**Flexible part-feeding station**

**Who and why**
- Small assembly shops and robot integrators run many short batches. A dedicated bowl feeder for each part costs too much.
- This catalogue station stores loose parts, doses and spreads them, and finds them by camera so that the customer's robot can pick them.

**Parts and picking**
- Parts 3 to 100 mm long, up to 35 mm thick, dry
- Store at least 15 L and 10 kg, filled from no higher than 600 mm
- Pick area at least 280 x 200 mm, carrying 1.5 kg
- At least 700 mm free above it for the arm
- Parts lying wrong way up must get another chance
- Leftovers leave for a box alongside without hand picking
- Camera height adjustable by at least 90 mm and light by 250 mm, a few times a year

**Size and site**
- At most 1150 x 500 mm, and 1400 mm high with the camera raised; closed, without the box
- At most 300 kg; two people roll it into place, then it stands firm
- Indoors, 10 to 35 °C

**Interfaces**
- Robot frame, measured from the pick centre: 4 mm pins 10 and 111 mm ahead, 196 mm to each side; M12 bolts 169 mm ahead, 161 mm to each side
- 230 V, up to 200 W; the cell's 24 V DC, 240 W for the drives; two-channel stop; Ethernet
- A stop or an open filling lid cuts the drives, but not the controls

**Making**
- 200 a year
- Parts and labour below €9,000
- Our trade is sheet metal and machining. There is no budget for moulds or dies, and our tumbling barrel takes pieces up to 300 mm.

# The design

**What the brief asks of the machine**

Three loads matter: 10 kg of parts pressing on the dosing device, 1.5 kg on a surface that must throw parts over, and the shaking force, which must be kept low at the camera and the robot frame.

**Bin, chute and tray in one line**

1. *Layout.* The bin, a vibrating chute and the tray stand in line on a 990 x 410 mm base.
   - A bin above the tray would hang in the arm's 700 mm and be filled above 600 mm.
   - A bin beside the tray takes a long side and leaves no run for a chute to thin the flow.
   - In line, one long side of the tray stays free for emptying.
2. *Bin.* Its section of about 64,400 mm² over 308 mm holds 19.8 L to the brim. The filling opening is at 511 mm.

**Throwing parts over**

3. *Shaker, not belt.* A belt carries parts but does not turn them over, and it would run between the parts and any light below. A rigid tray that jumps and shifts does both jobs.
4. *Direct drive.* An eccentric has one fixed stroke, and its bearings take every reversal. Six like voice coil motors drive the tray instead: four lift, one shifts along X, one along Y. Stroke and direction are then set in software.
5. *Springs do most of the work.* The four coil springs carry 4 x 3 N/mm x 9 mm = 108 N, so about 11 kg moves with half a load.
   - With the full 1.5 kg it is 11.75 kg. The 43 kg slab below floats and swings the other way, so 11.75 x 43/(11.75 + 43) = 9.2 kg counts. A stroke of 3.5 mm at 18 Hz takes 9.2 x 113² x 0.0035 = 411 N.
   - Guide leaves (92 N/mm) and coil springs (12 N/mm) supply 104 x 3.5 = 364 N of it.
   - About 50 N and the losses are left for the four motors, which give 120 N, 140 N at peak.
6. *Shifts.* The leaves give 83 N/mm in X and 75 N/mm in Y. With 30 N from the motor, a 1 mm stroke at 18 Hz moves up to 8.8 kg in X and 8.2 kg in Y. In X, where the cross frame moves too, the full load comes close to that limit.
7. *Guidance.* Leaves have no play and need no grease. At full stroke the guide leaves bend at about 360 N/mm² each way, so their fatigue life with laser-cut edges has to be worked out before release. The lift frame stands on the coil springs and is guided by leaves in two planes 53 mm apart, which keep it level and the coils clear of their poles by 0.7 mm. Rubber stops end the lift at 5 mm and the shifts at 1.5 mm.
8. *Keeping the shake in.* The feeder stands on 43 kg of steel slab, four times the moving mass, and floats on four 50 N/mm rubber mounts. It floats at about 10 Hz, so at 18 Hz some 1/(1.8² − 1) = 45% of the force still passes; softer mounts would let the tray wander more. That is about 185 N, and the shake it leaves at the camera and the robot frame has yet to be measured. The 300 kg limit leaves room for the slab.

**Seeing the parts**

9. *Light from below.* Top light alone glares on shiny parts. An 18 W backlight rides under the floor, so parts show dark. The floor is opal cast acrylic, 6 mm thick over the light. Its M3 screws pass 4 mm holes, because acrylic grows more than the aluminium frame.
10. *Camera.* The lens front is 995 mm above the floor. A 20 mm lens on a 1-inch sensor sees about (995 − 20)/20 x 8.8 = 430 mm across its short side; the tray is 340 mm long.
11. *Posts.* Camera and light are clamped by hand on two 22 mm ground posts. Motor slides would spend the cost aim on a move made a few times a year. The light and its carrier, 3.5 kg at 252 mm, and two arms of about 1 kg put about 6 N·m on each post, which bends by about 0.35 mm over 522 mm.

**Dosing and emptying**

12. *Chute.* An electromagnet (70 N, 105 N at peak) shakes it on four leaves that lean 18°, so each stroke lifts and advances the parts. An 11 kg counterweight keeps the vibrator from pitching, so the whole floor throws forward. A slotted plate on the bin sets the bed from 5 to 59 mm.
13. *Purge gate.* The tray's far wall is a flap. A worm gear motor turns it through a crank and an equal lever, so 0.7 N·m gives about 20 N at the lip, and the worm holds it without a brake. It shuts against a 4 mm step, so no gap is left under it. A 35° chute leads to the box.

**Power and stop**

14. One connector brings everything in.
    - Mains feeds a 200 W supply; its loads add up to about 5 A, or 120 W.
    - The cell's 24 V reaches the drives through a safety relay, which the stop channels and the lid switch open. Controls, sensors and lights stay on.
    - The trunk cables run in a steel duct under the floating slab. Leads to moving frames hang in free loops.

**Making it without moulds or dies**

- *Base, slabs, uprights, bridge, vibrator foot and cheeks:* S235 plate, laser cut and drilled, powder coated. The counterweight is sawn flat bar.
- *Enclosure, cabinet, door and light arms:* DC01 sheet, laser cut and bent. Backplate and duct are galvanised and need no coat.
- *Bin and chute:* 304 sheet, because parts rub on it.
- *Feeder frames:* 6061 plate, laser cut. Motor brackets, post clamps, guide blocks and gate box are milled.
- *Feeder housing:* 5052 sheet, laser cut; its ends are bent.
- *Leaves:* laser-cut spring steel, phosphated.
- *Motor poles, top rings, coil formers and limit posts:* turned. *Tray floor:* routed.
- *Edges:* many pieces up to 300 mm are tumbled. The longer sheets and plates are brushed, the base plate and the bin among them, because their edges can cut; this adds some labour. Some, such as the plinths, the bulkhead and the backplate, are drawn square in the model but are brushed all the same.
- *Bought:* camera, lens, lights, computer, screen, magnets, windings, gear motor, rubber mounts, rollers, connector.

**Putting it together**

1. Levelling screws, rollers, mounts, duct, supply and slabs go on the base.
2. The feeder is built on the bench. The guide blocks are tightened with shims in the coil gaps. It is lowered onto two dowels.
3. Connector, bulkhead, then the vibrator with its chute.
4. Enclosure walls, top cover with bin, lid.
5. Uprights, bridge with posts, shroud.
6. Cabinet, wired backplate, door.
7. Light, then camera, from above.
8. The far wall closes last and unscrews for service. Six screws free the tray floor; they also hold the tray's near wall and the purge chute.

**Check against the brief**

- *Store:* met, 19.8 L; the chute is laid out for 100 N, and 10 kg press with 98 N. Dosing from a full bin is to be tested. *Filling height:* met, 511 mm.
- *Pick area:* met. The tray is 340 x 244 mm inside; 326 mm of its length is clear of the chute's lip, 318 mm beside the small cheek there.
- *Load of 1.5 kg:* full stroke with it is to be tested. The lift needs about 50 N and the losses, against 120 N; the shift in X has the least to spare.
- *Free height:* met. With the light at the top it is 950 mm from the lens to the rim at the top of its travel, and with the light 250 mm down 702 mm are left under the light; lowered further, it takes from the 700 mm. A column 155 mm shorter would keep them only until the light is about 95 mm down. The camera's travel is held to 95 mm, so that the raised camera stays within the height allowed. The posts bend about twice as far as on the shorter column and the lens sees about 430 mm instead of 360, so the camera's sway and its view of the smallest parts are to be tested.
- *Part thickness:* missed at the gate's ends. The open gate clears 43 mm, but only about 27 mm in the last 6 mm at each end, where its hinge ears hang. A sloped cheek on each end wall must steer thick parts past the ears. Its shape has to be worked out, clear of the gate's swing and of the floor when that is lifted out, and then tested; it takes a little of the tray's corners. The model doesn't have it yet, and this holds up its release.
- *Smallest and longest parts, turning over:* to be tested.
- *Emptying:* gate and chute provided; full clearing to be tested.
- *Adjustment:* met, camera 95 mm, light 462 mm. With the light 250 mm down, the camera is 286 mm above it and 1033 mm above the floor. The line of sight to a corner of the tray, 209 mm out, then passes the light up to 209 x 286/1033 = 58 mm off the axis, so the light's hole is 130 mm wide; one of 58 mm would cut the view from about 110 mm down. The middle may be lit less evenly, which is to be tested.
- *Size:* met, 1039 x 446 mm, and 1396 mm high with the camera raised.
- *Mass:* met, 270 kg specified. The base plate has 62 kg, the slabs 43, the vibrator 39 and the rest about 110, some 254 kg in all.
- *Rolling:* met in a straight line. Two diagonal rollers would carry about 135 kg each of 150. They run straight only, with 4.5 mm under the base, so the floor must be flat. If two people can't turn it on them in a trial, it needs rollers that swivel.
- *Standing firm:* met, with six levelling screws, each of which passes an M10 anchor.
- *Robot frame:* met, holes as given.
- *Mains:* met, about 120 W of load on a 200 W supply.
- *Cell's 24 V:* the drives peak at 9.5 A. With the backlight's 0.75 A the crests would pass 10 A briefly, at 10.25 A, so the driver board switches the backlight off while the tray shakes; the peak is to be tested.
- *Stop, lid and Ethernet:* met as wired. The relay sits ahead of all drives, the controls are not fed through it, and Ethernet runs to the network switch.
- *Temperature:* to be tested with the backlight on. The floor's 0.4 mm of room lengthways is used up once floor and frame warm by about 25 °C; if they get warmer, the floor must be cut shorter. The acrylic bears no alcohol or solvents.
- *Cost:* not costed, so the €9,000 isn't shown; parts and labour at 200 a year must be added up before release. Hand-set posts, six like motors and the absence of special tools serve it.

design.py (build123d, millimetres) builds the pieces and their assembly, and ends with product, the parts list, where each made piece names the folder of its shop programs. Its other words: bodies: what moves as one, the first standing still; joins: how the copies of a body hold; joints: a tree, each at 0 in the pose drawn; holds_by: the pair that keeps a setting, or hand, or load; stops: copies that meet at the end of a range; loops: pins that close a linkage; springs: their two ends; cables: drawn only; order: each copy with the way it comes from, and how far; show: about six seconds of the product at work; along: threaded on before the wire is fixed; beside: lies by the product; bends: pressed aside as the other moves; carries: the load of its use; yearly: how many are made in a year; spec: the ratings, loads, sizes and flows of such a product; drives: what moves each axis; tools: tool points with their payload. Part 1 of 5:

FILE: design.py
"""Vision-guided flexible feeding station: bin and vibrating chute, three-axis shaker tray with purge gate, camera column and control cabinet."""

import math
from contextlib import contextmanager

from build123d import *


def both(size):
    return (-size, size)


def grid(across, along):
    return [(a, b) for a in across for b in along]


def about(centre, points):
    return [(centre[0] + a, centre[1] + b) for a, b in points]


# Fasteners
CLEARANCE = {3: 3.4, 4: 4.5, 5: 5.5, 6: 6.6, 8: 9}
COUNTERBORE = {3: 6.5, 4: 7.5, 5: 10, 6: 11, 8: 14.5}
CLINCH = {3: (4.2, 6.3, 1.5), 4: (5.4, 7.9, 2), 5: (6.4, 8.7, 2), 6: (8.7, 11, 4)}  # hole, body, height
STANDOFF_D, STANDOFF_L, BOSS_L = 7.1, 10, 8
DOWEL, DOWEL_SEAT = 4, 3.98
LOCATOR, LOCATOR_SEAT, LOCATOR_FIT, LOCATOR_L = 6, 5.98, 6.02, 20
LOCATOR_FREE = 6.4  # the second dowel of a pair only clocks the piece
CLOSE_FIT = 0.3  # fine clearance holes of ISO 273
GROMMET_HOLE = 16
PORT, PLUG_OUT, PLUG_GRIP = (12, 8, 8), 10, 0.04  # sockets of the data and supply leads
SHEET = 2  # panels; the inside radius of a bend is one thickness
BEND = 2 * SHEET  # from the outside of a corner to the flat
EDGE_BREAK, SHORT_EDGE = 0.3, 20  # cut edges that a hand meets are broken; short ones out of its way are drawn square

# Base
BASE_L, HALF, BASE_T = 990, 205, 20
RIDE = 5  # the plate stands on its levelling screws
DECK = RIDE + BASE_T
JACKS, JACK_M, JACK_KEY = grid((747, 956), both(168)), 20, 12  # hollow; an M10 anchor bolt through each ties the station to its cell and locks it
REAR_JACKS = grid([112], both(162))  # behind the vent panels
DOCK_HOLES, DOCK_D, DOCK_PINS = grid([886], both(161)), 13.5, grid((727, 828), both(196))  # M12 bolts and 4 mm pins of the robot's frame
ROLLERS = [(55, -155), (55, 155), (880, -90), (880, 90)]
ROLLER_D, ROLLER_W, ROLLER_Z = 32, 30, 16.5  # they carry only when the levelling screws are drawn back
ROLLER_FRAME = (76, 46)
ROLLER_SCREWS = grid(both(29), [0])
HANDLES = grid([783], both(189))
HANDLE_L, HANDLE_W, HANDLE_H, HANDLE_LEG, HANDLE_BAR = 166, 20, 40, 22, 18
HANDLE_SCREWS = grid(both(70.5), [0])
HANDLE_SINK = 7
MOUNT_D, MOUNT_H = 30, 30  # free; the feeder floats at 10 Hz on 50 N/mm each and the hopper's vibrator at 14 on 75, well under their strokes
FEEDER_SAG, VIBRATOR_SAG = 3, 1  # the mounts are drawn as loaded
CONNECTOR = Pos(1012, -115, 17)
CONNECTOR_FLANGE, CONNECTOR_SCREWS = (43, 117, 4), grid(both(16), both(51.5))  # bulkhead housing of size 16B
CONNECTOR_BLOCK_W, CONNECTOR_BLOCK_T, CONNECTOR_TONGUE = 44, 10, 4  # a wiring box under and behind the housing
CONNECTOR_BLOCK_Y, GLAND_BOX, BOX_WALL = (-30, 167), (78, 34), 3
CONNECTOR_BLOCK_SCREWS = grid((-23, 159), [-5])
CONNECTOR_LID_SCREWS = grid(both(17), (-5, 69, 150))
GLANDS, GLAND_Z = {-23: 12, 0: 16, 23: 16}, DECK + 12  # place and thread, for Ethernet, drive rail and mains
GLAND = {12: (15, 22, 6.5), 16: (19, 25, 10)}  # across flats, length, bore
DUCT_X, DUCT_L, DUCT = 455, 508, (66, 21, 15)  # width, height and foot of the steel cover over the cables
DUCT_SCREWS = grid((20, DUCT_L - 10), both(42))
SUPPLY_AT = (240, -140)
SUPPLY_SIZE, SUPPLY_SCREWS = (192, 62, 31), grid(both(103), both(20))

# Hopper enclosure; heights count from the top of the base
CASE_L, CASE_H = 452, 484
CASE_TOP = DECK + CASE_H
CASE_RIM, REAR_RIM = 25, 19
VENT_X0, VENT_L, VENT_H = 33, 421, 104
VENT_AT = (VENT_X0 + VENT_L / 2, 52.5)
VENT_SCREWS = grid((-203, 0, 203), both(36.5))
VENT_FIELDS, VENT_PITCH, VENT_HOLE = both(116.5), 8.35, 3.5
VENT_ROWS = (19, 20, 17, 16, 13, 8)  # holes in a row, from the middle outward
NOTCH_X, NOTCH_H = 31, 106
LAP_AT, LAP_STRIP, LAP_SCREWS = (NOTCH_X + 0.5, 300), (46, 330), both(150)  # the far wall unscrews for service
LAP_ROWS = both(11.5)
REAR_SLOTS = grid([20], (22, 90))
FRONT_SLOTS = grid([439], (157, 313, 469))
RIM_START, RIM_END = 26, 425
TOP_SIDE_SCREWS = grid((82, 290), both(192))
TOP_END_SCREWS = grid([12], (-154, 0, 154))
SIGHT_HOLE, SIGHT_D = (-50, 414), 12
PULL_AT, PULL_SIZE = (233, 263), (146, 90, 8)
PULL_POCKET, PULL_DROP = (100, 36, 28), -12
PULL_SCREWS = grid(both(63), both(33))
PLINTH_H = 115
PLINTH_SCREWS = (110, 255, 410)
PLINTH_SCREW_Y = 189
BULKHEAD_FEET = grid([-15], (-140, -80, 80, 140))
BULKHEAD_GROMMETS = grid([-117], (100, 125))
LEVEL_SENSOR_SCREWS = grid([0], (305, 330))
LEVEL_SENSOR = (20, 34, 11)
SLOT_TRIM = 2
TRUNK_NOTCH, TRUNK_LANES, TRUNK_CABLES = (44, 16), (-11, 0, 11), (6, 8, 8)
CORD_GRIP_AT, CORD_GRIP, CORD_GRIP_SCREWS = (418, 0), (12, 58, 13), grid([0], both(23))
CABLE_SLOT_AT, CABLE_SLOT = (385, -158), (54, 40)

# Lid
LID_X0, LID_L, LID_W, LID_GAP = 36, 250, 282, 0.75
LID_MID = LID_X0 + LID_L / 2
WINDOW = (165, 183)
HINGE_X, HINGE_RISE, HINGES = LID_X0 + LID_L, 10, both(82)
HINGE_Z = CASE_TOP + SHEET + HINGE_RISE
HINGE_SCREW, HINGE_LEAF = 20, 3
KNOB_X, KNOB_D = 51, 26
LID_MAGNET = (47.5, -79)
LID_OPEN = 92
LID_HOLE, COVER_HOLES = (47, -35), grid([30], (-79, -33))

# Bin; heights count from the underside of the top cover
BIN = Pos(184, 0, CASE_TOP)
BIN_L = 308
BIN_WALL = [(176, -1), (151, -1), (151, -110), (93, -205), (93, -251)]  # middle of the sheet, y and z
BIN_END = [(156, -1), (156, -111), (96, -209), (96, -251)]
BIN_STUDS, BIN_STUD_Y = (-130, 0, 130), 165
SKIRT_T, SKIRT_H, SKIRT_PRESS = 1.5, 24, 0.7  # rubber strips close the 6 mm under the bin and press on the chute's floor
OUTLET_Y = BIN_WALL[-1][0] - SHEET / 2 - SKIRT_T
OUTLET_Z, FLOW_GATE_Z = -165, -217  # set to a bed of 40, which the open purge gate clears; the slots give 5 to 59
FLOW_GATE, FLOW_GATE_SLOT = (180, 125), 85
FLOW_GATE_SCREWS = grid(both(60), [-140])
LID_SWITCH, CABLE_BUSH = (28, 14, 6), (6, 8, 6)
LID_SWITCH_AT = (LID_MAGNET[1], -12)  # under the ledge, 7.5 from the lid's magnet
LID_SWITCH_SCREWS = about(LID_SWITCH_AT, grid(both(10), [0]))

# Hopper vibrator
LEAN = 18  # of the leaf springs from upright
FOOT_L, FOOT_T, FOOT_ARM = 410, 25, 40
VIBRATOR_X, FOOT_Z = 225, DECK + MOUNT_H - VIBRATOR_SAG
FOOT_ARMS = both((FOOT_L - FOOT_ARM) / 2)
VIBRATOR_MOUNTS = grid(FOOT_ARMS, both(115))
COUNTERWEIGHT = (50, 190, 150)  # high on the foot's tail, it keeps the vibrator from pitching, so the chute's whole floor throws forward
COUNTERWEIGHT_X, COUNTERWEIGHT_SCREWS = (COUNTERWEIGHT[0] - FOOT_L) / 2, grid([0], (-65, 0, 65))
CHEEK_X, CHEEK_Y, CHEEK_L, CHEEK_H, CHEEK_T = 167, 57.5, 260, 61, 25
CHEEK_Z = FOOT_Z + FOOT_T
CHEEK_TOP = CHEEK_Z + CHEEK_H
CHEEK_SCREWS = (40, 130, 220)
RAIL_H, RAIL_T = 25, 20
RAIL_SCREWS = (30, 110, 230)
CARRIER_T = 6
CHUTE_Z = 250
RAIL_Z = CHUTE_Z - CARRIER_T - RAIL_H
RAIL_RISE = RAIL_Z - CHEEK_Z
RAIL_SET_BACK = RAIL_RISE * math.tan(math.radians(LEAN))
RAIL_X = CHEEK_X - RAIL_SET_BACK
HOPPER_LEAF_T, HOPPER_LEAF_W, HOPPER_CLAMP = 1.5, 24, (20, 4)
HOPPER_LEAF_SCREWS, HOPPER_LEAF_PITCH = (53, 160), 5.5  # along the leaf from the cheek's foot; across
DOSE, DOSE_STOPS = 1, (-2.2, 1.5)  # a full bin and the magnet's mean pull set the middle of the stroke back by 0.75
MAGNET_X, MAGNET_Z, MAGNET_GAP = 225, 192, 2.6
MAGNET, ARMATURE_T = (44, 66, 32), 11
ARMATURE_X = MAGNET_X + MAGNET[0] + MAGNET_GAP + ARMATURE_T
MAGNET_SCREWS = grid(both(25), [0])
BRACKET_T = 5
MAGNET_FOOT_SCREWS = grid([-27], both(CHEEK_Y))
ARMATURE_FOOT_SCREWS = grid([27], both(25))
LIMIT_X, LIMIT_Z, LIMIT_PIN = 325, 230, 8
LIMIT_SCREWS = grid([0], (-100, -136))
LIMIT_T = 4

# Chute
CHUTE_X0, LIP_X, CHUTE_W, CHUTE_H = 14, 561, 200, 46
CHUTE = Pos(LIP_X, 0, CHUTE_Z)
CHUTE_STUDS = grid((-420, -200), both(88))
MOUTH_W = 258  # the openings that the chute passes
BAFFLE_Y, BAFFLE = -114, (8, 22, 40)  # on a wing beside the open mouth; the gate swings on the far side
BAFFLE_SCREWS = (11, 25)

# Column
POST_X, POST_Y, POST_D = 465, 174, 22
POST_PLAY, POST_CHAMFER = 0.1, 0.4
UPRIGHT_X, UPRIGHT_Y, UPRIGHT_T = 456, 158, 20
BRIDGE_Z, BRIDGE_T = 531, 12
SHELF = BRIDGE_Z + BRIDGE_T
BRIDGE_SCREWS = (117, 136)
BRACE_W, BRACE_CHEEK, BRACE_NOSE, BRACE_RIB = 45, 19, 172, 18
BRACE_STEP, BRACE_NOTCH = (42, 69), ((79, 41), 26, 15)
BRACE_PROFILE = [(0, 0), (260, 0), (260, 33), (150, 69), BRACE_STEP, (42, 97), (32, 108), (0, 108)]
BRACE_SIDE_SCREWS = grid([UPRIGHT_T / 2], (17, 54, 91))
BRACE_FOOT_SCREWS = [(45, 22), (140, 22), (235, 36)]
BRACE_DOWELS = [(90, 22), (205, 36)]
BRACE_SINK = 9
SHROUD_X, SHROUD_Z, SHROUD_H, SHROUD_D = 510, 251, 384, 89
SHROUD_SCREWS, SHROUD_RIM, KEY_HOLE = (467, 498), 15, 10
CLAMP_FLANGE, CLAMP_HUB, CLAMP_H = (75, 56, 9), 44, 32
CLAMP_EAR, CLAMP_REACH, CLAMP_SLIT = 23, 28, 2
CLAMP_BOLTS = grid(both(31), [0])
PINCH = [(-20, 21)]
CLAMP_RELIEF = (23, 21)  # only a short land bears on the post, so a clamp may stand half a degree off
POST_TOP, POST_RISE = 1289, 95
POST_FOOT = BRIDGE_Z - POST_RISE
STOP_WASHER = (25, 5)

# Light and camera
LENS_X = 717
ARM_Z, ARM_H, ARM_T, ARM_HOLE = 1129, 92, 3, 3.5  # 250 lower, the light still leaves the robot's arm 700 above the tray
ARM_ROOT, ARM_TIP, ARM_FACE = -42, 427, 32
LIGHT_SCREWS = grid((-125, 0, 125), both(182))
SPACER_D, SPACER_L, LIGHT_CARRIER_T, LIGHT_T = 10, 12, 3, 8
LIGHT_Z = ARM_Z + ARM_H - ARM_T - SPACER_L - LIGHT_CARRIER_T
LIGHT, LIGHT_HOLE = (426, 382), 130
LIGHT_DOWN = ARM_Z - CLAMP_H - SHROUD_Z - SHROUD_H
LIGHT_UP = POST_TOP - 2 * CLAMP_H - ARM_Z - ARM_H
CAMERA_PLATE_T, CAMERA_PLATE_HOLES = 12, grid((-12, 67), both(102))
CAMERA, CAMERA_Z = (29, 29, 42), 1231
HANGER_T, HANGER_W, HANGER_H = 10, 60, POST_TOP - CAMERA_Z
HANGER_X = LENS_X - CAMERA[0] / 2 - HANGER_T / 2
HANGER_SCREWS = grid([0], both(18))
CAMERA_SCREWS = [(-10, 7), (10, 7), (0, 28)]
SIDE_PLATE_T = 6
SIDE_PLATE_SCREWS = grid([0], (14, 36))
CAMERA_LEAD, PLUG_WINDOW = (24, 22), (20, 14, 3)  # the moulded plug passes the side plate

# Cabinet; its origin is the middle of the back wall's foot
CABINET_X, CABINET_D, CABINET_H = 420, 93, 592
CABINET = Pos(CABINET_X, 0, SHELF)
CABINET_SCREWS = grid((-75, -25), (-115, 170))
FAN_AT, FAN_HOLE, FAN_SCREWS = (-43, 544), 52, grid(both(25), both(25))  # 60 mm fan
NET_SOCKET_AT, RESET_AT = (-72, 164), (-72, 104)
CATCH_SCREWS = grid([-85], (244, 269))
CABINET_GROMMETS = grid([-45], (300, 400))
BAY_D, BAY_W, BAY_H = 70, 286, 588  # it reaches back between the posts
LUG_SCREWS = grid((-78, -58), [185])
LUG_T = 3
PIVOT_X, PIVOT_Y, PIVOT_D = 321, 201, DOWEL
DOOR_LIFT, DOOR_H, DOOR_D, DOOR_FACE = 2, 588.5, 14, -10
DOOR_PLAY = 0.7  # between the collars of its two pins; it takes up the scatter of the bends
DOOR = Pos(PIVOT_X, PIVOT_Y, SHELF + DOOR_LIFT)
DOOR_MID = Pos(DOOR_FACE, -PIVOT_Y, 0)
DOOR_OPEN = 105
STAY_ARM, STAY_PIN, STAY_W = 90, (336, 55), 10  # a slotted stay on the door's foot ends the swing
STAY_Z, STAY_EYE = SHELF + DOOR_LIFT + SHEET, (PIVOT_X, PIVOT_Y - STAY_ARM)
STAY_L = math.dist(STAY_PIN, (PIVOT_X - STAY_ARM * math.sin(math.radians(DOOR_OPEN)), PIVOT_Y - STAY_ARM * math.cos(math.radians(DOOR_OPEN))))
STAY_TURN = math.atan2(STAY_PIN[1] - STAY_EYE[1], STAY_PIN[0] - STAY_EYE[0])
DOOR_PULL_AT = (-142, 254)
DOOR_PULL_SCREWS = grid([0], both(10))
SCREEN_Z, SCREEN_HOUSING = 445, (2 * HALF, 288, 53)
SCREEN, SCREEN_BODY = (378, 250, 8), (350, 220)
VESA = grid(both(50), both(50))  # VESA 100
DOOR_GROMMET = (110, SCREEN_Z - 80)
BACKPLATE = Location(Plane((CABINET_X + BAY_D - STANDOFF_L - SHEET, 0, SHELF + 310), (0, -1, 0), (-1, 0, 0)))
BACKPLATE_SIZE = (240, 520)
BACKPLATE_SCREWS = grid(both(108), both(247))
COMPUTER, COMPUTER_Y, COMPUTER_SCREWS = (184, 140, 44), 150, grid(both(101), both(50))
COMPUTER_PORTS = {"bus": 60, "network": 10, "screen": -22, "light": -50, "supply": -82}
SWITCH_PORTS = {"plant": -15, "camera": -5, "service": 5, "computer": 15}
TERMINAL_DEPTH = 20
RAILS, RAIL_L, DIN_SCREWS = (-20, -165), 200, both(90)
RAIL_UNITS = {  # rail, place along it, size
    "Light controller": (0, -50, (45, 100, 72)), "Network switch": (0, 10, (30, 100, 72)),
    "Terminal block": (1, -45, (62, 56, 48)), "Safety relay": (1, 12, (45, 100, 74)), "Breaker": (1, 58, (42, 85, 70)),
    "Drive breaker": (1, 90, (18, 85, 70)),
}
EARTH_STUD = (-95, -235)
LUG_RING, LUG_REACH, LUG_BARREL = (10, 1), 14, 5  # ring terminals of the earth wires
DOOR_EARTH, CABINET_EARTH, BULKHEAD_EARTH, BASE_EARTH = (170, 330), (-38, 69), (CABLE_SLOT_AT[1], 347), (360, CABLE_SLOT_AT[1])
SLAB_EARTH, STRAP_EARTH = (110, 16), (915, 185)  # the feeder's earth strap, on its far side

# Feeder; x counts from the tray's centre, heights from the floor
FEEDER = Pos(LENS_X, 0, 0)
FEEDER_MOUNTS = grid(both(243), both(133))
SLAB_Z, SLAB, LOWER_SLAB_T = DECK + MOUNT_H, (524, 306, 25), 20
SLAB_SCREWS = grid((-150, 85), both(90))
SLAB_ROOM = 10  # between the floating slabs and all that stands on the base
CHASSIS_Z, CHASSIS, EAR_X, EAR_Y = SLAB_Z + SLAB[2], (492, 266, 12), 192, 97
CHASSIS_TOP = CHASSIS_Z + CHASSIS[2]
EAR_SCREWS = grid(both(205), both(145))
CHASSIS_DOWELS = grid(both(228), [0])
HOUSING_Z, HOUSING_TOP = CHASSIS_Z + 1, 177
HOUSING_X, HOUSING_Y = CHASSIS[0] / 2 + SHEET, CHASSIS[1] / 2 + SHEET
HOUSING_SCREW_Z, SIDE_SCREWS, END_SCREWS = CHASSIS_Z + 6, (-156, 0, 156), both(60)
HOUSING_GROMMETS = [(-y, DECK + z - HOUSING_Z) for y, z in BULKHEAD_GROMMETS]
FLIP, SHIFT = 5, 1.5  # to the rubber stops
FLIP_STROKE, SHIFT_STROKE = 3.5, 1  # at 18 Hz, to which the leaves of all three axes are tuned

# Voice coil motors
MOTOR_D, POLE_D, BACK_T, RING_MAGNET, TOP_RING_T = 56, 28, 6, (40, 14), 7
SPIGOT = (RING_MAGNET[0] - 0.2, 1.5)  # pole piece and top ring centre in the magnet's bore
STATOR_L = BACK_T + RING_MAGNET[1] + TOP_RING_T
AIR, FORMER_WALL, WINDING_T, WINDING_L = 0.7, 0.8, 2.5, 18
FORMER_BORE = POLE_D + 2 * AIR
FORMER_D = FORMER_BORE + 2 * FORMER_WALL
WINDING_D = FORMER_D + 2 * WINDING_T
OVERTRAVEL = 1.5  # left under a coil when the lift frame meets its buffers
WINDING_Z, MOTOR_L, HEAD_D, HEAD_T = BACK_T + SPIGOT[1] + FLIP + OVERTRAVEL, 56, 37.6, 9
LEAD_R, LEAD_SLEEVE = 16.9, (2.6, 3)
SPRING_D, SPRING_WIRE, SPRING_COILS, SPRING_SEAT, SPRING_FREE = 44, 3, 4, 1.5, 39.5  # 3 N/mm each; they carry the tray at mid stroke with half its load
SPRING_L = MOTOR_L - STATOR_L + SPRING_SEAT
FLIP_MOTORS = grid(both(196), both(70))

# Shaker frames
FRAME_T, LIFT_T = 8, 12
LIFT_Z, CROSS_Z, MOTOR_Z = CHASSIS_TOP + MOTOR_L, 100, 128
LIFT, LIFT_WINDOW, LIFT_TOP = (448, 196), (322, 160), LIFT_Z + LIFT_T
RING_Z, RING, RING_WINDOW = 176, (486, 244, 10), (336, 208)
RING_GUARD = (452, 262)  # the frame's long sides run 2 inside the housing and leave a finger no depth under the floor
LEAF_W, LEAF_PITCH, LEAF_CLAMP_T = 30, 8, 2
X_LEAF_T, X_LEAVES = 0.6, both(55)  # 83 N/mm in all
Y_LEAF_T, Y_LEAVES = 1, both(139)  # 75 N/mm in all
GUIDE_LEAF_T, GUIDE_LEAF_W, GUIDE_X, GUIDE_ENDS = 2, 18, 234, (-29, 110)  # 92 N/mm in all
GUIDE_BLOCK_T, GUIDE_FOOT_T, GUIDE_CLAMP_T, GUIDE_BLOCK_SCREWS = 20, 15, 4, grid([0], both(LEAF_PITCH))
LOWER_GUIDE_Z = CHASSIS_TOP + GUIDE_FOOT_T  # two planes of leaves keep the lift frame level, and the coils clear of their poles
GUIDE_BLOCK_Z = LOWER_GUIDE_Z + GUIDE_LEAF_T
X_MOTOR, Y_MOTOR = -LIFT_WINDOW[0] / 2, 50  # back faces
MOTOR_BRACKET_T, MOTOR_BRACKET_W, MOTOR_BRACKET_SCREWS = 12, 50, both(17)
MOTOR_BRACKET_HEAD = 18  # past the motor's axis
X_STATOR_SCREWS, X_COIL_SCREWS = [grid([x], MOTOR_BRACKET_SCREWS) for x in (X_MOTOR - MOTOR_BRACKET_T / 2, X_MOTOR + MOTOR_L + MOTOR_BRACKET_T / 2)]
Y_STATOR_SCREWS, Y_COIL_SCREWS = [grid(MOTOR_BRACKET_SCREWS, [y]) for y in (Y_MOTOR - MOTOR_BRACKET_T / 2, Y_MOTOR + MOTOR_L + MOTOR_BRACKET_T / 2)]
CROSS = (LIFT_WINDOW[0] - 2 * X_LEAF_T, RING[1])
LIMIT_POSTS = grid(both(100), both(88))
POST_BODY, POST_NECK, BUFFER_T = 20, 10, 3
LIMIT_TOP = LIFT_TOP + FLIP + BUFFER_T
SHIFT_PINS, SHIFT_PIN, SHIFT_PIN_SEAT, SHIFT_BUFFER = grid(both(212), [0]), (8, 36), 7.98, (14, 8)  # they stand in square holes of the tray frame

# Tray
FLOOR_Z, FLOOR = RING_Z + RING[2], (486, 274, 12)
TRAY_Z = FLOOR_Z + FLOOR[2]
BACKLIGHT, BACKLIGHT_PLAY = (364, 246, 6), 0.2  # it rides under the floor, lit from wall to wall, with its ends under the pads
TRAY_X, TRAY_Y, TRAY_H = 170, 122, 40
FLOOR_SCREWS = grid((-115, 0, 115), both(128))  # these six free the floor for a change
FLOOR_HOLE = 4  # the acrylic has room to grow round its screws
SILL = 4  # the floor steps down at its far edge, and the flap shuts against the step
END_WALL_T, WALL_END = 27, 124
END_WALL_SCREWS, END_PAD_SCREWS = grid([-175], both(100)), grid([-236], both(100))
GATE_BOX_SCREWS = grid((175, 236), both(100))
PAD_POCKET = ((188, 230), 250, 9)  # it lightens the end pad from below
WALL_SINK = 10
NEAR_WALL = (15, 2)
HOOD_T = 1.5
HOOD_TOP_SCREWS = [(205, -130), (236, -77), (236, 77), (210, 120)]
HOOD_SIDE_SCREWS = grid([192], (9, 29))
TRAY_LEADS = (208, -50)

# Purge gate; its pieces are drawn shut, about the pivot
GATE_Y, GATE_Z, GATE_POSE, GATE_OPEN = 112, 232, 40, 95  # open, it clears the floor by 43
GATE_END = TRAY_X - 0.2
FLAP_T, FLAP_TOP, FLAP_LIP = 3, 6, -35.5
FLAP_BACK = TRAY_Y + FLAP_T - GATE_Y
KNUCKLE_L, KNUCKLE_Z, KNUCKLE_EAR = 22, (-14, 6), (6, -6)  # the ear passes the flap's end to the pivot
FLAP_SCREWS = [(153, -1), (159, -9)]
RIB_X, RIB_Z = 156, (-33, -15)  # it stiffens the lip from behind
RIB_SCREWS = grid((-125, 0, 125), [-19]) + grid(both(150), [-28])
BUSH_D, BUSH_L, BUSH_GRIP = 5.5, 10, 0.04
YOKE_TIPS, YOKE_WEB, YOKE_BACK, YOKE_LEGS = -12, 14.5, 19, ((11.2, 14.2), (26.2, 32.2))
CRANK_R, CRANK_ANGLE, CRANK_T = 12, -127, 8
CRANK_PIN = (CRANK_R * math.cos(math.radians(CRANK_ANGLE)), CRANK_R * math.sin(math.radians(CRANK_ANGLE)))
GEAR_X, GEAR_Y, GEAR_Z = 201, 70, 218
GEAR_SCREWS = grid((-24, 9), both(9))
GEAR_FOOT_SCREWS = grid([217], (-9, 96))
GEAR_TAIL = 69  # from the shaft to the end of the encoder
LINK_X, LINK_T, LINK_PLAY = 185, 3, 0.2
LINK_L = math.hypot(GATE_Y - GEAR_Y, GATE_Z - GEAR_Z)
GATE_SENSOR, GATE_SENSOR_SCREWS = (10, 32, 12), grid([188], (29, 41))  # its face is 1.8 from the link when the gate is shut
FLAG_PIN = (199, 2)  # it shows how the gate stands
PURGE_SLOPE, PURGE_L, PURGE_W, PURGE_CHEEK = 35, 100, 350, 12  # the chute lies on the floor's step and shakes with the tray
BOX_AT, BOX = (714, 276), (364, 136, 117)

# Driver board, upright behind the near wall
BOARD_SIZE, BOARD_Z = (220, 70, 1.6), 132
BOARD_SCREWS = [(-104, -29), (-90, 30), (104, -29), (104, 30), (-20, 30), (-58, -28), (68, -29), (32, 2), (54, 29)]
DISPLAY_AT, DISPLAY = (6, 23), (32, 15)
KEYS, LAMPS = grid((-2, 15), (9, -2)), grid([35], (27, 18))
SERVICE_AT, BUS_AT, SOCKET = (58, 11), (58, -7), (16, 17)
SOCKET_PADS = 2.7  # from the middle of the jack's body up to the middle of its pads
SOCKET_PEGS = grid(both(5.7), [SOCKET_PADS - 4.45])
PLUG_PITCH, PLUG_Y, PLUG_H = 3.81, -24, 12
PLUGS = [(-43, 5), (-19.5, 6), (17.5, 12), (50.5, 4)]  # centre, poles
COIL_HEADERS = grid(both(80), (9, 20)) + grid((-80, 72), [-4])  # on the back
BACKLIGHT_HEADER, HOPPER_HEADER, GATE_HEADER = (84, -4), (-104, 2), (104, -4)
BUS_HEADER, LEVEL_HEADER, GATE_SENSOR_HEADER, ENCODER_HEADER = (-104, 13), (-104, 25), (104, 8), (44, 10)
DRIVE_HEADERS = [*COIL_HEADERS, HOPPER_HEADER, GATE_HEADER]
SUPPLY_HEADER, HEADER, HEADER_H, HEADER_PITCH = (-104, -13.5), 8, 11, 3.96
BUS_PLUG, ENCODER_PLUG, BACKLIGHT_PLUG = (4.5, 8, 8), (3.5, 6, 5.6), (5.8, 7.4, 9.8)  # JST PH, ZH and XH as mated


# Faces and features. A place is a Location on a face, with its z pointing out of the material.
X, Y, Z = Vector(1, 0, 0), Vector(0, 1, 0), Vector(0, 0, 1)
STANDING, HANGING = (Align.CENTER, Align.CENTER, Align.MIN), (Align.CENTER, Align.CENTER, Align.MAX)


def on_x(x, points, way=1):
    return [Location(Plane((x, y, z), Y, X * way)) for y, z in points]


def on_y(y, points, way=1):
    return [Location(Plane((x, y, z), X, Y * way)) for x, z in points]


def on_z(z, points, way=1):
    return [Location(Plane((x, y, z), X, Z * way)) for x, y in points]


def near_side(points):
    return [p for p in points if p[1] < 0]


def far_side(points):
    return [p for p in points if p[1] > 0]


def block(xs, ys, zs, mode=Mode.ADD):
    with Locations((sum(xs) / 2, sum(ys) / 2, sum(zs) / 2)):
        Box(abs(xs[1] - xs[0]), abs(ys[1] - ys[0]), abs(zs[1] - zs[0]), mode=mode)


def pocket(xs, ys, zs):
    block(xs, ys, zs, Mode.SUBTRACT)


def bosses(places, d, height):
    with Locations(*places):
        Cylinder(d / 2, height, align=STANDING)


def holes(places, d, depth):
    with Locations(*places):
        Cylinder(d / 2, depth, align=HANGING, mode=Mode.SUBTRACT)


def tapped(places, m, depth):
    holes(places, m, depth)


def cleared(places, m, depth):
    holes(places, CLEARANCE[m], depth)


def clinched(places, m, depth=SHEET):
    holes(places, CLINCH[m][0], depth)


def sunk(places, m, depth):
    """Clearance holes with the countersink of ISO 10642."""
    cleared(places, m, depth)
    with Locations(*places):
        Cone(0, 1.12 * m, 1.12 * m, align=HANGING, mode=Mode.SUBTRACT)


def counterbored(places, m, depth, sink):
    cleared(places, m, depth)
    holes(places, COUNTERBORE[m], sink)


def slots(places, length, width, depth, turn=0):
    with BuildSketch(*places) as openings:
        SlotOverall(length, width, rotation=turn)
    extrude(openings.sketch, -depth, mode=Mode.SUBTRACT)


def windows(places, length, width, radius, depth):
    with BuildSketch(*places) as openings:
        RectangleRounded(length, width, radius)
    extrude(openings.sketch, -depth, mode=Mode.SUBTRACT)


def turned(profile):
    """Revolves the (radius, z) corners about z."""
    with BuildSketch(Plane.XZ) as half:
        Polygon(*profile, align=None)
    revolve(half.sketch, Axis.Z)


def flange(a, b, out, up, length, t=SHEET, angle=90, wings=(0, 0)):
    """Bends a leg up from the edge a-b, which lies on the face inside the bend; out is the way the flat runs on. Wings widen the leg past the bend's ends."""
    a, b = Vector(a), Vector(b)
    along = (b - a).normalized()
    with BuildSketch(Plane(a, out, out.cross(up))) as bend:
        with BuildLine():
            inner = CenterArc((0, t), t, -90, angle)
            outer = CenterArc((0, t), 2 * t, -90, angle)
            Line(inner @ 0, outer @ 0)
            Line(inner @ 1, outer @ 1)
        make_face()
    extrude(bend.sketch, (b - a).length, along)
    with BuildSketch(Plane(a - along * wings[0], out, out.cross(up))) as leg:
        with Locations(Pos(inner @ 1) * Rot(0, 0, angle)):
            Rectangle(length, t, align=(Align.MIN, Align.MAX))
    extrude(leg.sketch, (b - a).length + sum(wings), along)


def pan(face, ys, zs, depth, way):
    """An upright sheet at x = face with four walls toward way; top and bottom lap the sides."""
    (y0, y1), (z0, z1) = [(lo + BEND, hi - BEND) for lo, hi in (ys, zs)]
    inside = face + way * SHEET
    block((face, inside), (y0, y1), (z0, z1))
    for y, out in ((y0, -Y), (y1, Y)):
        flange((inside, y, z0), (inside, y, z1), out, X * way, depth - BEND, wings=(SHEET - 0.4,) * 2)
    for z, out in ((z0, -Z), (z1, Z)):
        flange((inside, y0, z), (inside, y1, z), out, X * way, depth - BEND, wings=(BEND, BEND))


def break_edges(sheet, normal, size, open_holes=(), short=()):
    """Chamfers the cut edges on both sides of a sheet; of its round holes and short edges, only the sizes named. Size 0 leaves it as the laser cuts it."""
    if not size:
        return
    beside, rims = {}, []
    for face in sheet.faces():
        for edge in face.edges():
            beside.setdefault(edge, []).append(face)
    sides = [sheet.faces().filter_by(lambda f: f.normal_at().dot(normal) * way > 0.99).sort_by(SortBy.AREA)[-1] for way in both(1)]
    for face in sides:  # the list grows along the bends
        for edge in face.edges():
            smooth = [f for f in beside[edge] if f.normal_at(edge @ 0.5).dot(face.normal_at(edge @ 0.5)) > 0.99]
            sides += [f for f in smooth if f not in sides]
            named = any(abs((2 * edge.radius if edge.is_closed else edge.length) - s) < 0.01 for s in (open_holes if edge.is_closed else short))
            if len(smooth) == 1 and (named or (edge.length > SHORT_EDGE and not edge.is_closed)):
                rims.append(edge)
    chamfer(rims, size)


def corners_at(sketch, points):
    return [v for v in sketch.vertices() if any(math.dist((v.X, v.Y), p) < 0.01 for p in points)]


def ports(places):
    """Sockets with a key slot along one side."""
    with Locations(*places):
        Box(*PORT, align=HANGING, mode=Mode.SUBTRACT)
        with Locations((0, 1)):
            Box(PORT[0] / 3, *PORT[1:], align=HANGING, mode=Mode.SUBTRACT)


def leaning(length, height):
    """Outline of a block whose ends lean like the hopper's leaf springs."""
    back = height * math.tan(math.radians(LEAN))
    return [(0, 0), (length, 0), (length - back, height), (-back, height)]


def leaf_screws(along, lift=0):
    """Pairs of places on the two leaning ends of a cheek or rail, lift above each end."""
    ends = ((Rot(0, -LEAN, 0), -1), (Pos(CHEEK_L, 0, 0) * Rot(0, -LEAN, 0), 1))
    return [end * p for end, way in ends for p in on_x(way * lift, grid(both(HOPPER_LEAF_PITCH), [along]), way)]


# Base
def under_braces(points):
    return [(UPRIGHT_X + x, side * (HALF - y)) for side in both(1) for x, y in points]


def make_base_plate(edge_break=EDGE_BREAK):
    mounts = about((LENS_X, 0), FEEDER_MOUNTS) + about((VIBRATOR_X, 0), VIBRATOR_MOUNTS)
    light_screws = [p for at in ROLLERS for p in about(at, ROLLER_SCREWS)] + grid(PLINTH_SCREWS, both(PLINTH_SCREW_Y)) + about((CASE_L, 0), BULKHEAD_FEET)
    with BuildPart() as plate:
        with BuildSketch():
            RectangleRounded(BASE_L, 2 * HALF, BEND, align=(Align.MIN, Align.CENTER))
        extrude(amount=BASE_T)
        windows(on_z(BASE_T, ROLLERS), ROLLER_D + 10, ROLLER_W + 10, 3, BASE_T)
        tapped(on_z(BASE_T, JACKS + REAR_JACKS), JACK_M, BASE_T)
        holes(on_z(BASE_T, DOCK_HOLES), DOCK_D, BASE_T)
        holes(on_z(BASE_T, DOCK_PINS), DOWEL_SEAT, BASE_T)
        sunk(on_z(0, under_braces(BRACE_FOOT_SCREWS), -1), 8, BASE_T)
        holes(on_z(BASE_T, under_braces(BRACE_DOWELS)), LOCATOR_SEAT, LOCATOR_L - 8)
        tapped(on_z(BASE_T, mounts), 8, BASE_T)
        tapped(on_z(BASE_T, [p for at in HANDLES for p in about(at, HANDLE_SCREWS)]), 6, BASE_T)
        tapped(on_z(BASE_T, light_screws + [BASE_EARTH, STRAP_EARTH]), 5, BASE_T)
        tapped(on_z(BASE_T, about(SUPPLY_AT, SUPPLY_SCREWS) + about(CORD_GRIP_AT, CORD_GRIP_SCREWS) + about((DUCT_X, 0), DUCT_SCREWS)), 4, 10)
        tapped(on_x(BASE_L, about((CONNECTOR.position.Y, CONNECTOR.position.Z - RIDE), CONNECTOR_BLOCK_SCREWS)), 5, 14)
        break_edges(plate, Z, edge_break)
    return plate.part


def make_base_handle():
    with BuildPart() as handle:
        with BuildSketch(Plane.XZ) as side:
            Rectangle(HANDLE_L, HANDLE_H, align=(Align.CENTER, Align.MIN))
            fillet(side.vertices().group_by(Axis.Y)[-1], 8)
            RectangleRounded(HANDLE_L - 2 * HANDLE_LEG, 2 * (HANDLE_H - HANDLE_BAR), 5.5, mode=Mode.SUBTRACT)
        extrude(amount=HANDLE_W / 2, both=True)
        chamfer([e for f in handle.faces().filter_by(Plane.XZ) for e in f.edges()], 1)
        counterbored(on_z(HANDLE_H, HANDLE_SCREWS), 6, HANDLE_H, HANDLE_SINK)
    return handle.part


def gland_seats():
    """In the coordinates of the connector."""
    return on_x(-CONNECTOR_BLOCK_W / 2, [(y - CONNECTOR.position.Y, GLAND_Z - CONNECTOR.position.Z) for y in GLANDS], -1)


def make_connector_block():
    """The cores drop from the housing into a channel, which leads to the three glands; a lid shuts it from below."""
    xs, t, (length, height), middle = both(CONNECTOR_BLOCK_W / 2), CONNECTOR_BLOCK_T, GLAND_BOX, -CONNECTOR.position.Y
    with BuildPart() as box:
        block(xs, CONNECTOR_BLOCK_Y, (-t, 0))
        block(xs, (-CONNECTOR_FLANGE[1] / 2, 0), (-CONNECTOR_TONGUE, 0))
        block(xs, (middle - length / 2, middle + length / 2), (0, height))
        windows(on_z(-t, [(0, middle)], -1), CONNECTOR_BLOCK_W - 10, length - 10, 7.5, t + height - BOX_WALL)
        windows(on_z(-t, [(0, 40)], -1), 22, 110, 7.5, t - BOX_WALL)
        windows(on_z(0, [(0, 12)]), 22, 54, 7.5, t)
        tapped(on_z(0, CONNECTOR_SCREWS), 4, t)
        tapped(on_z(-t, CONNECTOR_LID_SCREWS, -1), 3, t)
        cleared(on_x(xs[1], CONNECTOR_BLOCK_SCREWS), 5, CONNECTOR_BLOCK_W)
        for seat, m in zip(gland_seats(), GLANDS.values()):
            tapped([seat], m, 10)
    return box.part


def make_connector_lid():
    with BuildPart() as lid:
        block(both(CONNECTOR_BLOCK_W / 2), CONNECTOR_BLOCK_Y, (-SHEET, 0))
        sunk(on_z(-SHEET, CONNECTOR_LID_SCREWS, -1), 3, SHEET)
    return lid.part


def make_cable_duct():
    width, height, foot = DUCT
    wall, low, high = (width - SHEET) / 2, SHEET / 2, height - SHEET / 2
    half = [(wall, high), (wall, low), (width / 2 + foot, low)]
    with BuildPart() as duct:
        with BuildSketch(Plane.YZ):
            with BuildLine():
                FilletPolyline(*[(-y, z) for y, z in half[::-1]], *half, radius=1.5 * SHEET)
            trace(line_width=SHEET)
        extrude(amount=DUCT_L, dir=X)
        cleared(on_z(SHEET, DUCT_SCREWS), 4, SHEET)
    return duct.part


def make_mount_seat():
    with BuildPart() as seat:
        Cylinder(MOUNT_D / 2, FEEDER_SAG, align=STANDING)
        cleared(on_z(FEEDER_SAG, [(0, 0)]), 8, FEEDER_SAG)
    return seat.part


# Hopper enclosure
def side_wall_features(face, side, start):
    """Top rim, front slots and the opening for the pull, in a side wall whose outside is at y = face."""
    inside, rim = face - side * SHEET, CASE_H - BEND
    pocket((start - SHEET, RIM_END + SHEET), (face, inside), (rim, CASE_H))
    for x in (start - SHEET / 2, RIM_END + SHEET / 2):
        slots(on_y(face, [(x, rim)], side), 3 * SHEET, SHEET, SHEET, 90)
    flange((start, inside, rim), (RIM_END, inside, rim), Z, -Y * side, CASE_RIM - BEND)
    clinched(on_z(CASE_H, [(x, face - side * (HALF - y)) for x, y in far_side(TOP_SIDE_SCREWS)]), 4)
    slots(on_y(face, FRONT_SLOTS, side), 11, CLEARANCE[4], SHEET)
    windows(on_y(face, about(PULL_AT, [(0, PULL_DROP)]), side), PULL_POCKET[0] + 5, PULL_POCKET[1] + 5, 1, SHEET)
    cleared(on_y(face, about(PULL_AT, PULL_SCREWS), side), 4, SHEET)


def make_wall_wrap(edge_break=EDGE_BREAK):
    flat, rim, rim_end = HALF - BEND, CASE_H - BEND, HALF - 38
    with BuildPart() as wall:
        block((0, SHEET), both(flat), (0, CASE_H))
        flange((SHEET, -flat, 0), (SHEET, -flat, CASE_H), -Y, X, CASE_L - BEND)
        flange((SHEET, flat, 0), (SHEET, flat, CASE_H), Y, X, NOTCH_X - BEND)
        cleared(on_y(HALF, about(LAP_AT, grid(LAP_ROWS[:1], LAP_SCREWS))), 4, SHEET)
        pocket((NOTCH_X, CASE_L), (-HALF, -flat), (0, NOTCH_H))
        side_wall_features(-HALF, -1, RIM_START)
        with BuildSketch(Plane.XY.offset(CASE_H)):  # the rim is mitred to clear the punch
            Polygon((RIM_START, 10 - HALF), (RIM_START + 20, CASE_RIM - HALF), (RIM_START, CASE_RIM - HALF), align=None)
        extrude(amount=-SHEET, mode=Mode.SUBTRACT)
        pocket((0, SHEET), both(rim_end + SHEET), (rim, CASE_H))
        slots(on_x(0, grid(both(rim_end + SHEET / 2), [rim]), -1), 3 * SHEET, SHEET, SHEET, 90)
        flange((SHEET, -rim_end, rim), (SHEET, rim_end, rim), Z, X, REAR_RIM - BEND)
        clinched(on_z(CASE_H, TOP_END_SCREWS), 4)
        for side in both(1):
            slots(on_y(side * HALF, REAR_SLOTS, side), 11, CLEARANCE[4], SHEET)
        holes(on_x(0, [SIGHT_HOLE], -1), SIGHT_D, SHEET)
        break_edges(wall, X, edge_break, [SIGHT_D])
    return wall.part


def make_far_wall(edge_break=EDGE_BREAK):
    with BuildPart() as wall:
        block((LAP_AT[0], CASE_L), (-SHEET, 0), (NOTCH_H, CASE_H))
        side_wall_features(0, 1, NOTCH_X + 12)
        cleared(on_y(0, about(LAP_AT, grid(LAP_ROWS[1:], LAP_SCREWS))), 4, SHEET)
        break_edges(wall, Y, edge_break)
    return wall.part


def make_lap_strip():
    with BuildPart() as strip:
        with BuildSketch():
            RectangleRounded(*LAP_STRIP, 3)
        extrude(amount=SHEET)
        clinched(on_z(SHEET, grid(LAP_ROWS, LAP_SCREWS)), 4)
    return strip.part


def make_vent_panel(edge_break=EDGE_BREAK):
    rise = VENT_PITCH * math.sin(math.radians(60))
    rows = [(k * rise, VENT_ROWS[abs(k)]) for k in range(1 - len(VENT_ROWS), len(VENT_ROWS))]
    vents = [(x + (i - (count - 1) / 2) * VENT_PITCH, y) for x in VENT_FIELDS for y, count in rows for i in range(count)]
    with BuildPart() as panel:
        with BuildSketch():
            RectangleRounded(VENT_L, VENT_H - 1, 2)
        extrude(amount=SHEET)
        cleared(on_z(SHEET, VENT_SCREWS), 4, SHEET)
        break_edges(panel, Z, edge_break)
        with Locations(*on_z(SHEET, vents)):
            if edge_break:
                CounterSinkHole(VENT_HOLE / 2, VENT_HOLE / 2 + edge_break, SHEET, 90)
            else:
                Hole(VENT_HOLE / 2, SHEET)
    return panel.part


def make_plinth_near():
    with BuildPart() as side:
        block((6, VENT_X0 + VENT_L), (0, SHEET), (BEND, PLINTH_H))
        flange((96, SHEET, BEND), (RIM_END, SHEET, BEND), -Z, Y, CASE_RIM - BEND)
        windows(on_y(0, about(VENT_AT, grid(VENT_FIELDS, [0])), -1), 166, 80, 39, SHEET)
        clinched(on_y(0, about(VENT_AT, VENT_SCREWS) + REAR_SLOTS, -1), 4)
        cleared(on_z(SHEET, grid(PLINTH_SCREWS, [HALF - SHEET - PLINTH_SCREW_Y])), 5, SHEET)
    return side.part


def mirrored(piece):
    with BuildPart() as twin:
        add(mirror(piece, Plane.XZ, mode=Mode.PRIVATE))
    return twin.part


def make_plinth_far():
    return mirrored(make_plinth_near())


def make_bulkhead():
    flat, top, chute = HALF - SHEET - BEND, CASE_H - BEND, CHUTE_Z - DECK
    with BuildPart() as wall:
        block((-SHEET, 0), both(flat), (BEND, top))
        flange((-SHEET, -flat + 8, top), (-SHEET, flat - 8, top), Z, -X, 18)
        for side in both(1):
            flange((-SHEET, side * flat, PLINTH_H + 10), (-SHEET, side * flat, top - 2), Y * side, -X, CASE_RIM - BEND)
            flange((-SHEET, side * 60, BEND), (-SHEET, side * 165, BEND), -Z, -X, CASE_RIM - BEND)
            clinched(on_y(side * (HALF - SHEET), about((-CASE_L, 0), FRONT_SLOTS), side), 4)
        windows(on_x(0, [(0, 0)]), TRUNK_NOTCH[0], 2 * TRUNK_NOTCH[1], 2, SHEET)
        windows(on_x(0, [(0, chute + CHUTE_H / 2)]), MOUTH_W, CHUTE_H + 12, 3, SHEET)
        holes(on_x(0, BULKHEAD_GROMMETS), GROMMET_HOLE, SHEET)
        clinched(on_x(0, LEVEL_SENSOR_SCREWS), 3)
        cleared(on_z(SHEET, BULKHEAD_FEET), 5, SHEET)
        holes(on_x(0, [BULKHEAD_EARTH]), 5, SHEET)
    return wall.part

def hinge_screws(way):
    return [(HINGE_X + way * HINGE_SCREW, y + dy) for y in HINGES for dy in both(HINGE_SCREW)]


def bin_studs():
    return about((BIN.position.X, 0), grid(BIN_STUDS, both(BIN_STUD_Y)))


def make_top_cover(edge_break=EDGE_BREAK):
    with BuildPart() as cover:
        with BuildSketch():
            RectangleRounded(CASE_L, 2 * HALF, BEND, align=(Align.MIN, Align.CENTER))
        extrude(amount=SHEET)
        windows(on_z(SHEET, [(LID_MID, 0)]), LID_L, LID_W, 15, SHEET)
        windows(on_z(SHEET, [CABLE_SLOT_AT]), *CABLE_SLOT, 8, SHEET)
        cleared(on_z(SHEET, TOP_SIDE_SCREWS + TOP_END_SCREWS), 4, SHEET)
        clinched(on_z(SHEET, hinge_screws(1)), 4)
        holes(on_z(SHEET, bin_studs()), 4, SHEET)
        holes(on_z(SHEET, COVER_HOLES), 2.5, SHEET)
        break_edges(cover, Z, edge_break)
    return cover.part


def make_lid():
    centre = (-LID_MID, 0)
    with BuildPart() as lid:
        with BuildSketch():
            RectangleRounded(LID_L - 2 * LID_GAP, LID_W - 2 * LID_GAP, 15 - LID_GAP)
            RectangleRounded(WINDOW[0] + 0.6, WINDOW[1] + 0.6, 8.3, mode=Mode.SUBTRACT)
        extrude(amount=SHEET)
        clinched(on_z(SHEET, about(centre, hinge_screws(-1))), 4)
        cleared(on_z(SHEET, about(centre, [(KNOB_X, 0)])), 6, SHEET)
        cleared(on_z(SHEET, about(centre, [LID_MAGNET])), 3, SHEET)
        holes(on_z(SHEET, about(centre, [LID_HOLE])), 2.5, SHEET)
    return lid.part


def make_lid_window():
    with BuildPart() as pane:
        with BuildSketch():
            RectangleRounded(WINDOW[0] + 24, WINDOW[1] + 24, 12)  # glued rim
        extrude(amount=-3)
        with BuildSketch():
            RectangleRounded(*WINDOW, 8)
        extrude(amount=SHEET)
    return pane.part


# Bin
def make_bin_side(edge_break=EDGE_BREAK):
    with BuildPart() as side:
        with BuildSketch(Plane.YZ):
            with BuildLine():
                FilletPolyline(*BIN_WALL, radius=1.5 * SHEET)
            trace(line_width=SHEET)
        extrude(amount=BIN_L / 2, both=True)
        cleared(on_z(0, grid(BIN_STUDS, [BIN_STUD_Y])), 4, SHEET)
        if edge_break:  # the other two edges are welded
            rims = side.edges().filter_by(Axis.X)
            chamfer([*rims.group_by(Axis.Z)[0], *rims.group_by(Axis.Y)[-1]], edge_break)
    return side.part


def bin_end(top):
    right = [(BIN_END[0][0], top), *BIN_END[1:]]
    with BuildSketch(Plane.YZ) as outline:
        Polygon(*right[::-1], *[(-y, z) for y, z in right], align=None)
    extrude(outline.sketch, SHEET, X)


def make_bin_rear(edge_break=EDGE_BREAK):
    ledge = LID_W / 2 - 10
    with BuildPart() as end:
        bin_end(-BEND)
        flange((SHEET, -ledge, -BEND), (SHEET, ledge, -BEND), Z, X, 10)  # the lid rests on it
        clinched(on_x(SHEET, LID_SWITCH_SCREWS), 3)
        holes(on_x(SHEET, [LID_SWITCH_AT]), CABLE_BUSH[1], SHEET)
        if edge_break:  # at the foot and along the ledge
            rims = end.edges().filter_by(Axis.Y)
            chamfer([*rims.group_by(Axis.Z)[0], *rims.group_by(Axis.X)[-1]], edge_break)
    return end.part


def make_bin_front(edge_break=EDGE_BREAK):
    with BuildPart() as end:
        bin_end(-1)
        pocket((0, SHEET), both(OUTLET_Y), (OUTLET_Z, BIN_END[-1][1]))
        clinched(on_x(SHEET, FLOW_GATE_SCREWS), 5)
        break_edges(end, X, edge_break)
    return end.part


def skirt(length):
    with BuildPart() as strip:
        block(both(length / 2), (0, SKIRT_H), (0, SKIRT_T))
    return strip.part


def make_side_skirt():
    return skirt(BIN_L)


def make_rear_skirt():
    return skirt(2 * OUTLET_Y)


def make_flow_gate():
    with BuildPart() as gate:
        with BuildSketch():
            RectangleRounded(*FLOW_GATE, 3, align=(Align.CENTER, Align.MIN))
        extrude(amount=SHEET)
        slots(on_z(SHEET, [(y, FLOW_GATE_SLOT) for y, _ in FLOW_GATE_SCREWS]), 60, CLEARANCE[5], SHEET, 90)
    return gate.part


# Hopper vibrator
def make_vibrator_foot():
    with BuildPart() as foot:
        with BuildSketch() as outline:
            Rectangle(FOOT_L, 160)
            with Locations(*grid(FOOT_ARMS, [0])):
                Rectangle(FOOT_ARM, 272)
            fillet(outline.vertices(), 8)
        extrude(amount=FOOT_T)
        sunk(on_z(FOOT_T, VIBRATOR_MOUNTS), 8, FOOT_T)
        sunk(on_z(0, about((CHEEK_X - VIBRATOR_X, 0), grid(CHEEK_SCREWS, both(CHEEK_Y))), -1), 8, FOOT_T)
        sunk(on_z(0, about((COUNTERWEIGHT_X, 0), COUNTERWEIGHT_SCREWS), -1), 8, FOOT_T)
    return foot.part


def make_counterweight():
    """A length of bright flat bar that stands on its edge."""
    with BuildPart() as weight:
        Box(*COUNTERWEIGHT, align=STANDING)
        tapped(on_z(0, COUNTERWEIGHT_SCREWS, -1), 8, 17)
    return weight.part


def make_vibrator_cheek():
    start = CHEEK_X
    with BuildPart() as cheek:
        with BuildSketch(Plane.XZ):
            Polygon(*leaning(CHEEK_L, CHEEK_H), align=None)
        extrude(amount=CHEEK_T / 2, both=True)
        tapped(on_z(0, grid(CHEEK_SCREWS, [0]), -1), 8, 17)
        tapped(leaf_screws(HOPPER_LEAF_SCREWS[0]), 4, 12)
        tapped(on_z(CHEEK_H, [(MAGNET_X - start + MAGNET_FOOT_SCREWS[0][0], 0)]), 6, 14)
        tapped(on_y(CHEEK_T / 2, about((LIMIT_X - start, LIMIT_Z - CHEEK_Z), LIMIT_SCREWS)), 6, CHEEK_T)
    return cheek.part


def make_vibrator_rail():
    with BuildPart() as rail:
        with BuildSketch(Plane.XZ):
            Polygon(*leaning(CHEEK_L, RAIL_H), align=None)
        extrude(amount=RAIL_T / 2, both=True)
        tapped(leaf_screws(HOPPER_LEAF_SCREWS[1] - math.hypot(RAIL_RISE, RAIL_SET_BACK)), 4, 12)
        tapped(on_z(RAIL_H, grid(RAIL_SCREWS, [0])), 6, RAIL_H)
        holes(on_y(RAIL_T / 2, [(LIMIT_X - RAIL_X, LIMIT_Z - RAIL_Z)]), LIMIT_PIN, RAIL_T)
    return rail.part


def make_hopper_leaf():
    low, high = HOPPER_LEAF_SCREWS
    with BuildPart() as leaf:
        block(both(HOPPER_LEAF_T / 2), both(HOPPER_LEAF_W / 2), (-HOPPER_CLAMP[0] / 2, high - low + HOPPER_CLAMP[0] / 2))
        cleared(on_x(HOPPER_LEAF_T / 2, grid(both(HOPPER_LEAF_PITCH), (0, high - low))), 4, HOPPER_LEAF_T)
    return leaf.part


def make_hopper_leaf_clamp():
    with BuildPart() as clamp:
        with BuildSketch():
            RectangleRounded(HOPPER_LEAF_W, HOPPER_CLAMP[0], 2)
        extrude(amount=HOPPER_CLAMP[1])
        cleared(on_z(HOPPER_CLAMP[1], grid(both(HOPPER_LEAF_PITCH), [0])), 4, HOPPER_CLAMP[1])
    return clamp.part


def make_chute_carrier():
    with BuildPart() as carrier:
        with BuildSketch():
            with Locations((CHEEK_L / 2 - 4, 0)):
                RectangleRounded(CHEEK_L - 10, CHUTE_W - 4, 6)
        extrude(amount=CARRIER_T)
        sunk(on_z(CARRIER_T, grid(RAIL_SCREWS, both(CHEEK_Y))), 6, CARRIER_T)
        sunk(on_z(CARRIER_T, about((ARMATURE_X - RAIL_X, 0), ARMATURE_FOOT_SCREWS)), 5, CARRIER_T)
        cleared(on_z(CARRIER_T, about((LIP_X - RAIL_X, 0), CHUTE_STUDS)), 5, CARRIER_T)
    return carrier.part


def make_magnet_bracket():
    t, rise = BRACKET_T, MAGNET_Z - CHEEK_TOP
    with BuildPart() as bracket:
        block((-45, -2 * t), both(CHEEK_Y + CHEEK_T / 2), (0, t))
        flange((-2 * t, -38, t), (-2 * t, 38, t), X, Z, rise + 8, t)
        slots(on_z(t, MAGNET_FOOT_SCREWS), 12, CLEARANCE[6], t)  # they set the air gap
        cleared(on_x(0, about((0, rise), MAGNET_SCREWS)), 5, t)
    return bracket.part


def make_armature_bracket():
    t, drop = BRACKET_T, CHUTE_Z - CARRIER_T - MAGNET_Z
    with BuildPart() as bracket:
        block((2 * t, 40), both(38), (-t, 0))
        flange((2 * t, -38, -t), (2 * t, 38, -t), -X, -Z, drop + 8, t)
        tapped(on_z(0, ARMATURE_FOOT_SCREWS), 5, t)
        cleared(on_x(t, about((0, -drop), MAGNET_SCREWS)), 5, t)
    return bracket.part


def make_limit_plate():
    rear, front = DOSE_STOPS
    with BuildPart() as plate:
        with BuildSketch(Plane.XZ):
            with Locations((0, 11)):
                RectangleRounded(36, 156, 4, align=(Align.CENTER, Align.MAX))
        extrude(amount=LIMIT_T / 2, both=True)
        slots([Rot(0, -LEAN, 0) * p for p in on_y(-LIMIT_T / 2, [((rear + front) / 2, 0)], -1)], LIMIT_PIN + front - rear, LIMIT_PIN + 2, LIMIT_T)
        cleared(on_y(LIMIT_T / 2, LIMIT_SCREWS), 6, LIMIT_T)
    return plate.part


def make_limit_pin():
    r, collar = LIMIT_PIN / 2, (CHEEK_T - RAIL_T) / 2 - 0.3
    seat = r + 0.02
    with BuildPart() as pin:
        turned([(0, -9), (seat - 0.5, -9), (seat, -8.5), (seat, 0), (7, 0), (7, collar), (r, collar), (r, 7.5), (r - 0.5, 8), (0, 8)])
    return pin.part


# Chute
def make_chute(edge_break=EDGE_BREAK):
    flat, start, end = CHUTE_W / 2 - BEND, CHUTE_X0 + BEND - LIP_X, -BEND
    with BuildPart() as chute:
        block((start, 0), both(flat), (0, SHEET))
        flange((start, -flat, SHEET), (start, flat, SHEET), -X, Z, 16, wings=(SHEET - 0.4,) * 2)  # it keeps what creeps under the bin
        for side in both(1):
            flange((start, side * flat, SHEET), (end, side * flat, SHEET), Y * side, Z, CHUTE_H - BEND, wings=(BEND, 0))
        flange((end, -CHUTE_W / 2, BEND + 2), (end, -CHUTE_W / 2, CHUTE_H - 4), X, -Y, (BAFFLE[1] - CHUTE_W) / 2 - BAFFLE_Y - SHEET)
        holes(on_z(SHEET, CHUTE_STUDS), 5, SHEET)
        clinched(on_x(0, grid([BAFFLE_Y], BAFFLE_SCREWS)), 3)
        break_edges(chute, Z, edge_break)
    return chute.part


def make_baffle():
    t, width, height = BAFFLE
    with BuildPart() as cheek:
        block((0, t), both(width / 2), (0, height))
        sunk(on_x(t, grid([0], BAFFLE_SCREWS)), 3, t)
        holes(on_z(height, [(t / 2, 0)]), DOWEL_SEAT, 8)
    return cheek.part


# Column
def make_brace_near():
    with BuildPart() as brace:
        with BuildSketch(Plane.XZ):
            Polygon(*BRACE_PROFILE, align=None)
        extrude(amount=BRACE_W, dir=Y)
        pocket((BRACE_NOSE, 300), (0, BRACE_W - BRACE_RIB), (0, 120))
        pocket((0, UPRIGHT_T + 0.2), (BRACE_CHEEK, BRACE_W), (0, 120))
        counterbored(on_y(0, BRACE_SIDE_SCREWS, -1), 8, BRACE_CHEEK, BRACE_SINK)
        holes(on_z(BRACE_STEP[1], BRACE_NOTCH[:1]), *BRACE_NOTCH[1:])
        tapped(on_z(0, BRACE_FOOT_SCREWS, -1), 8, 17)
        holes(on_z(0, BRACE_DOWELS[:1], -1), LOCATOR_FIT, 10)
        holes(on_z(0, BRACE_DOWELS[1:], -1), LOCATOR_FREE, 10)
    return brace.part


def make_brace_far():
    return mirrored(make_brace_near())
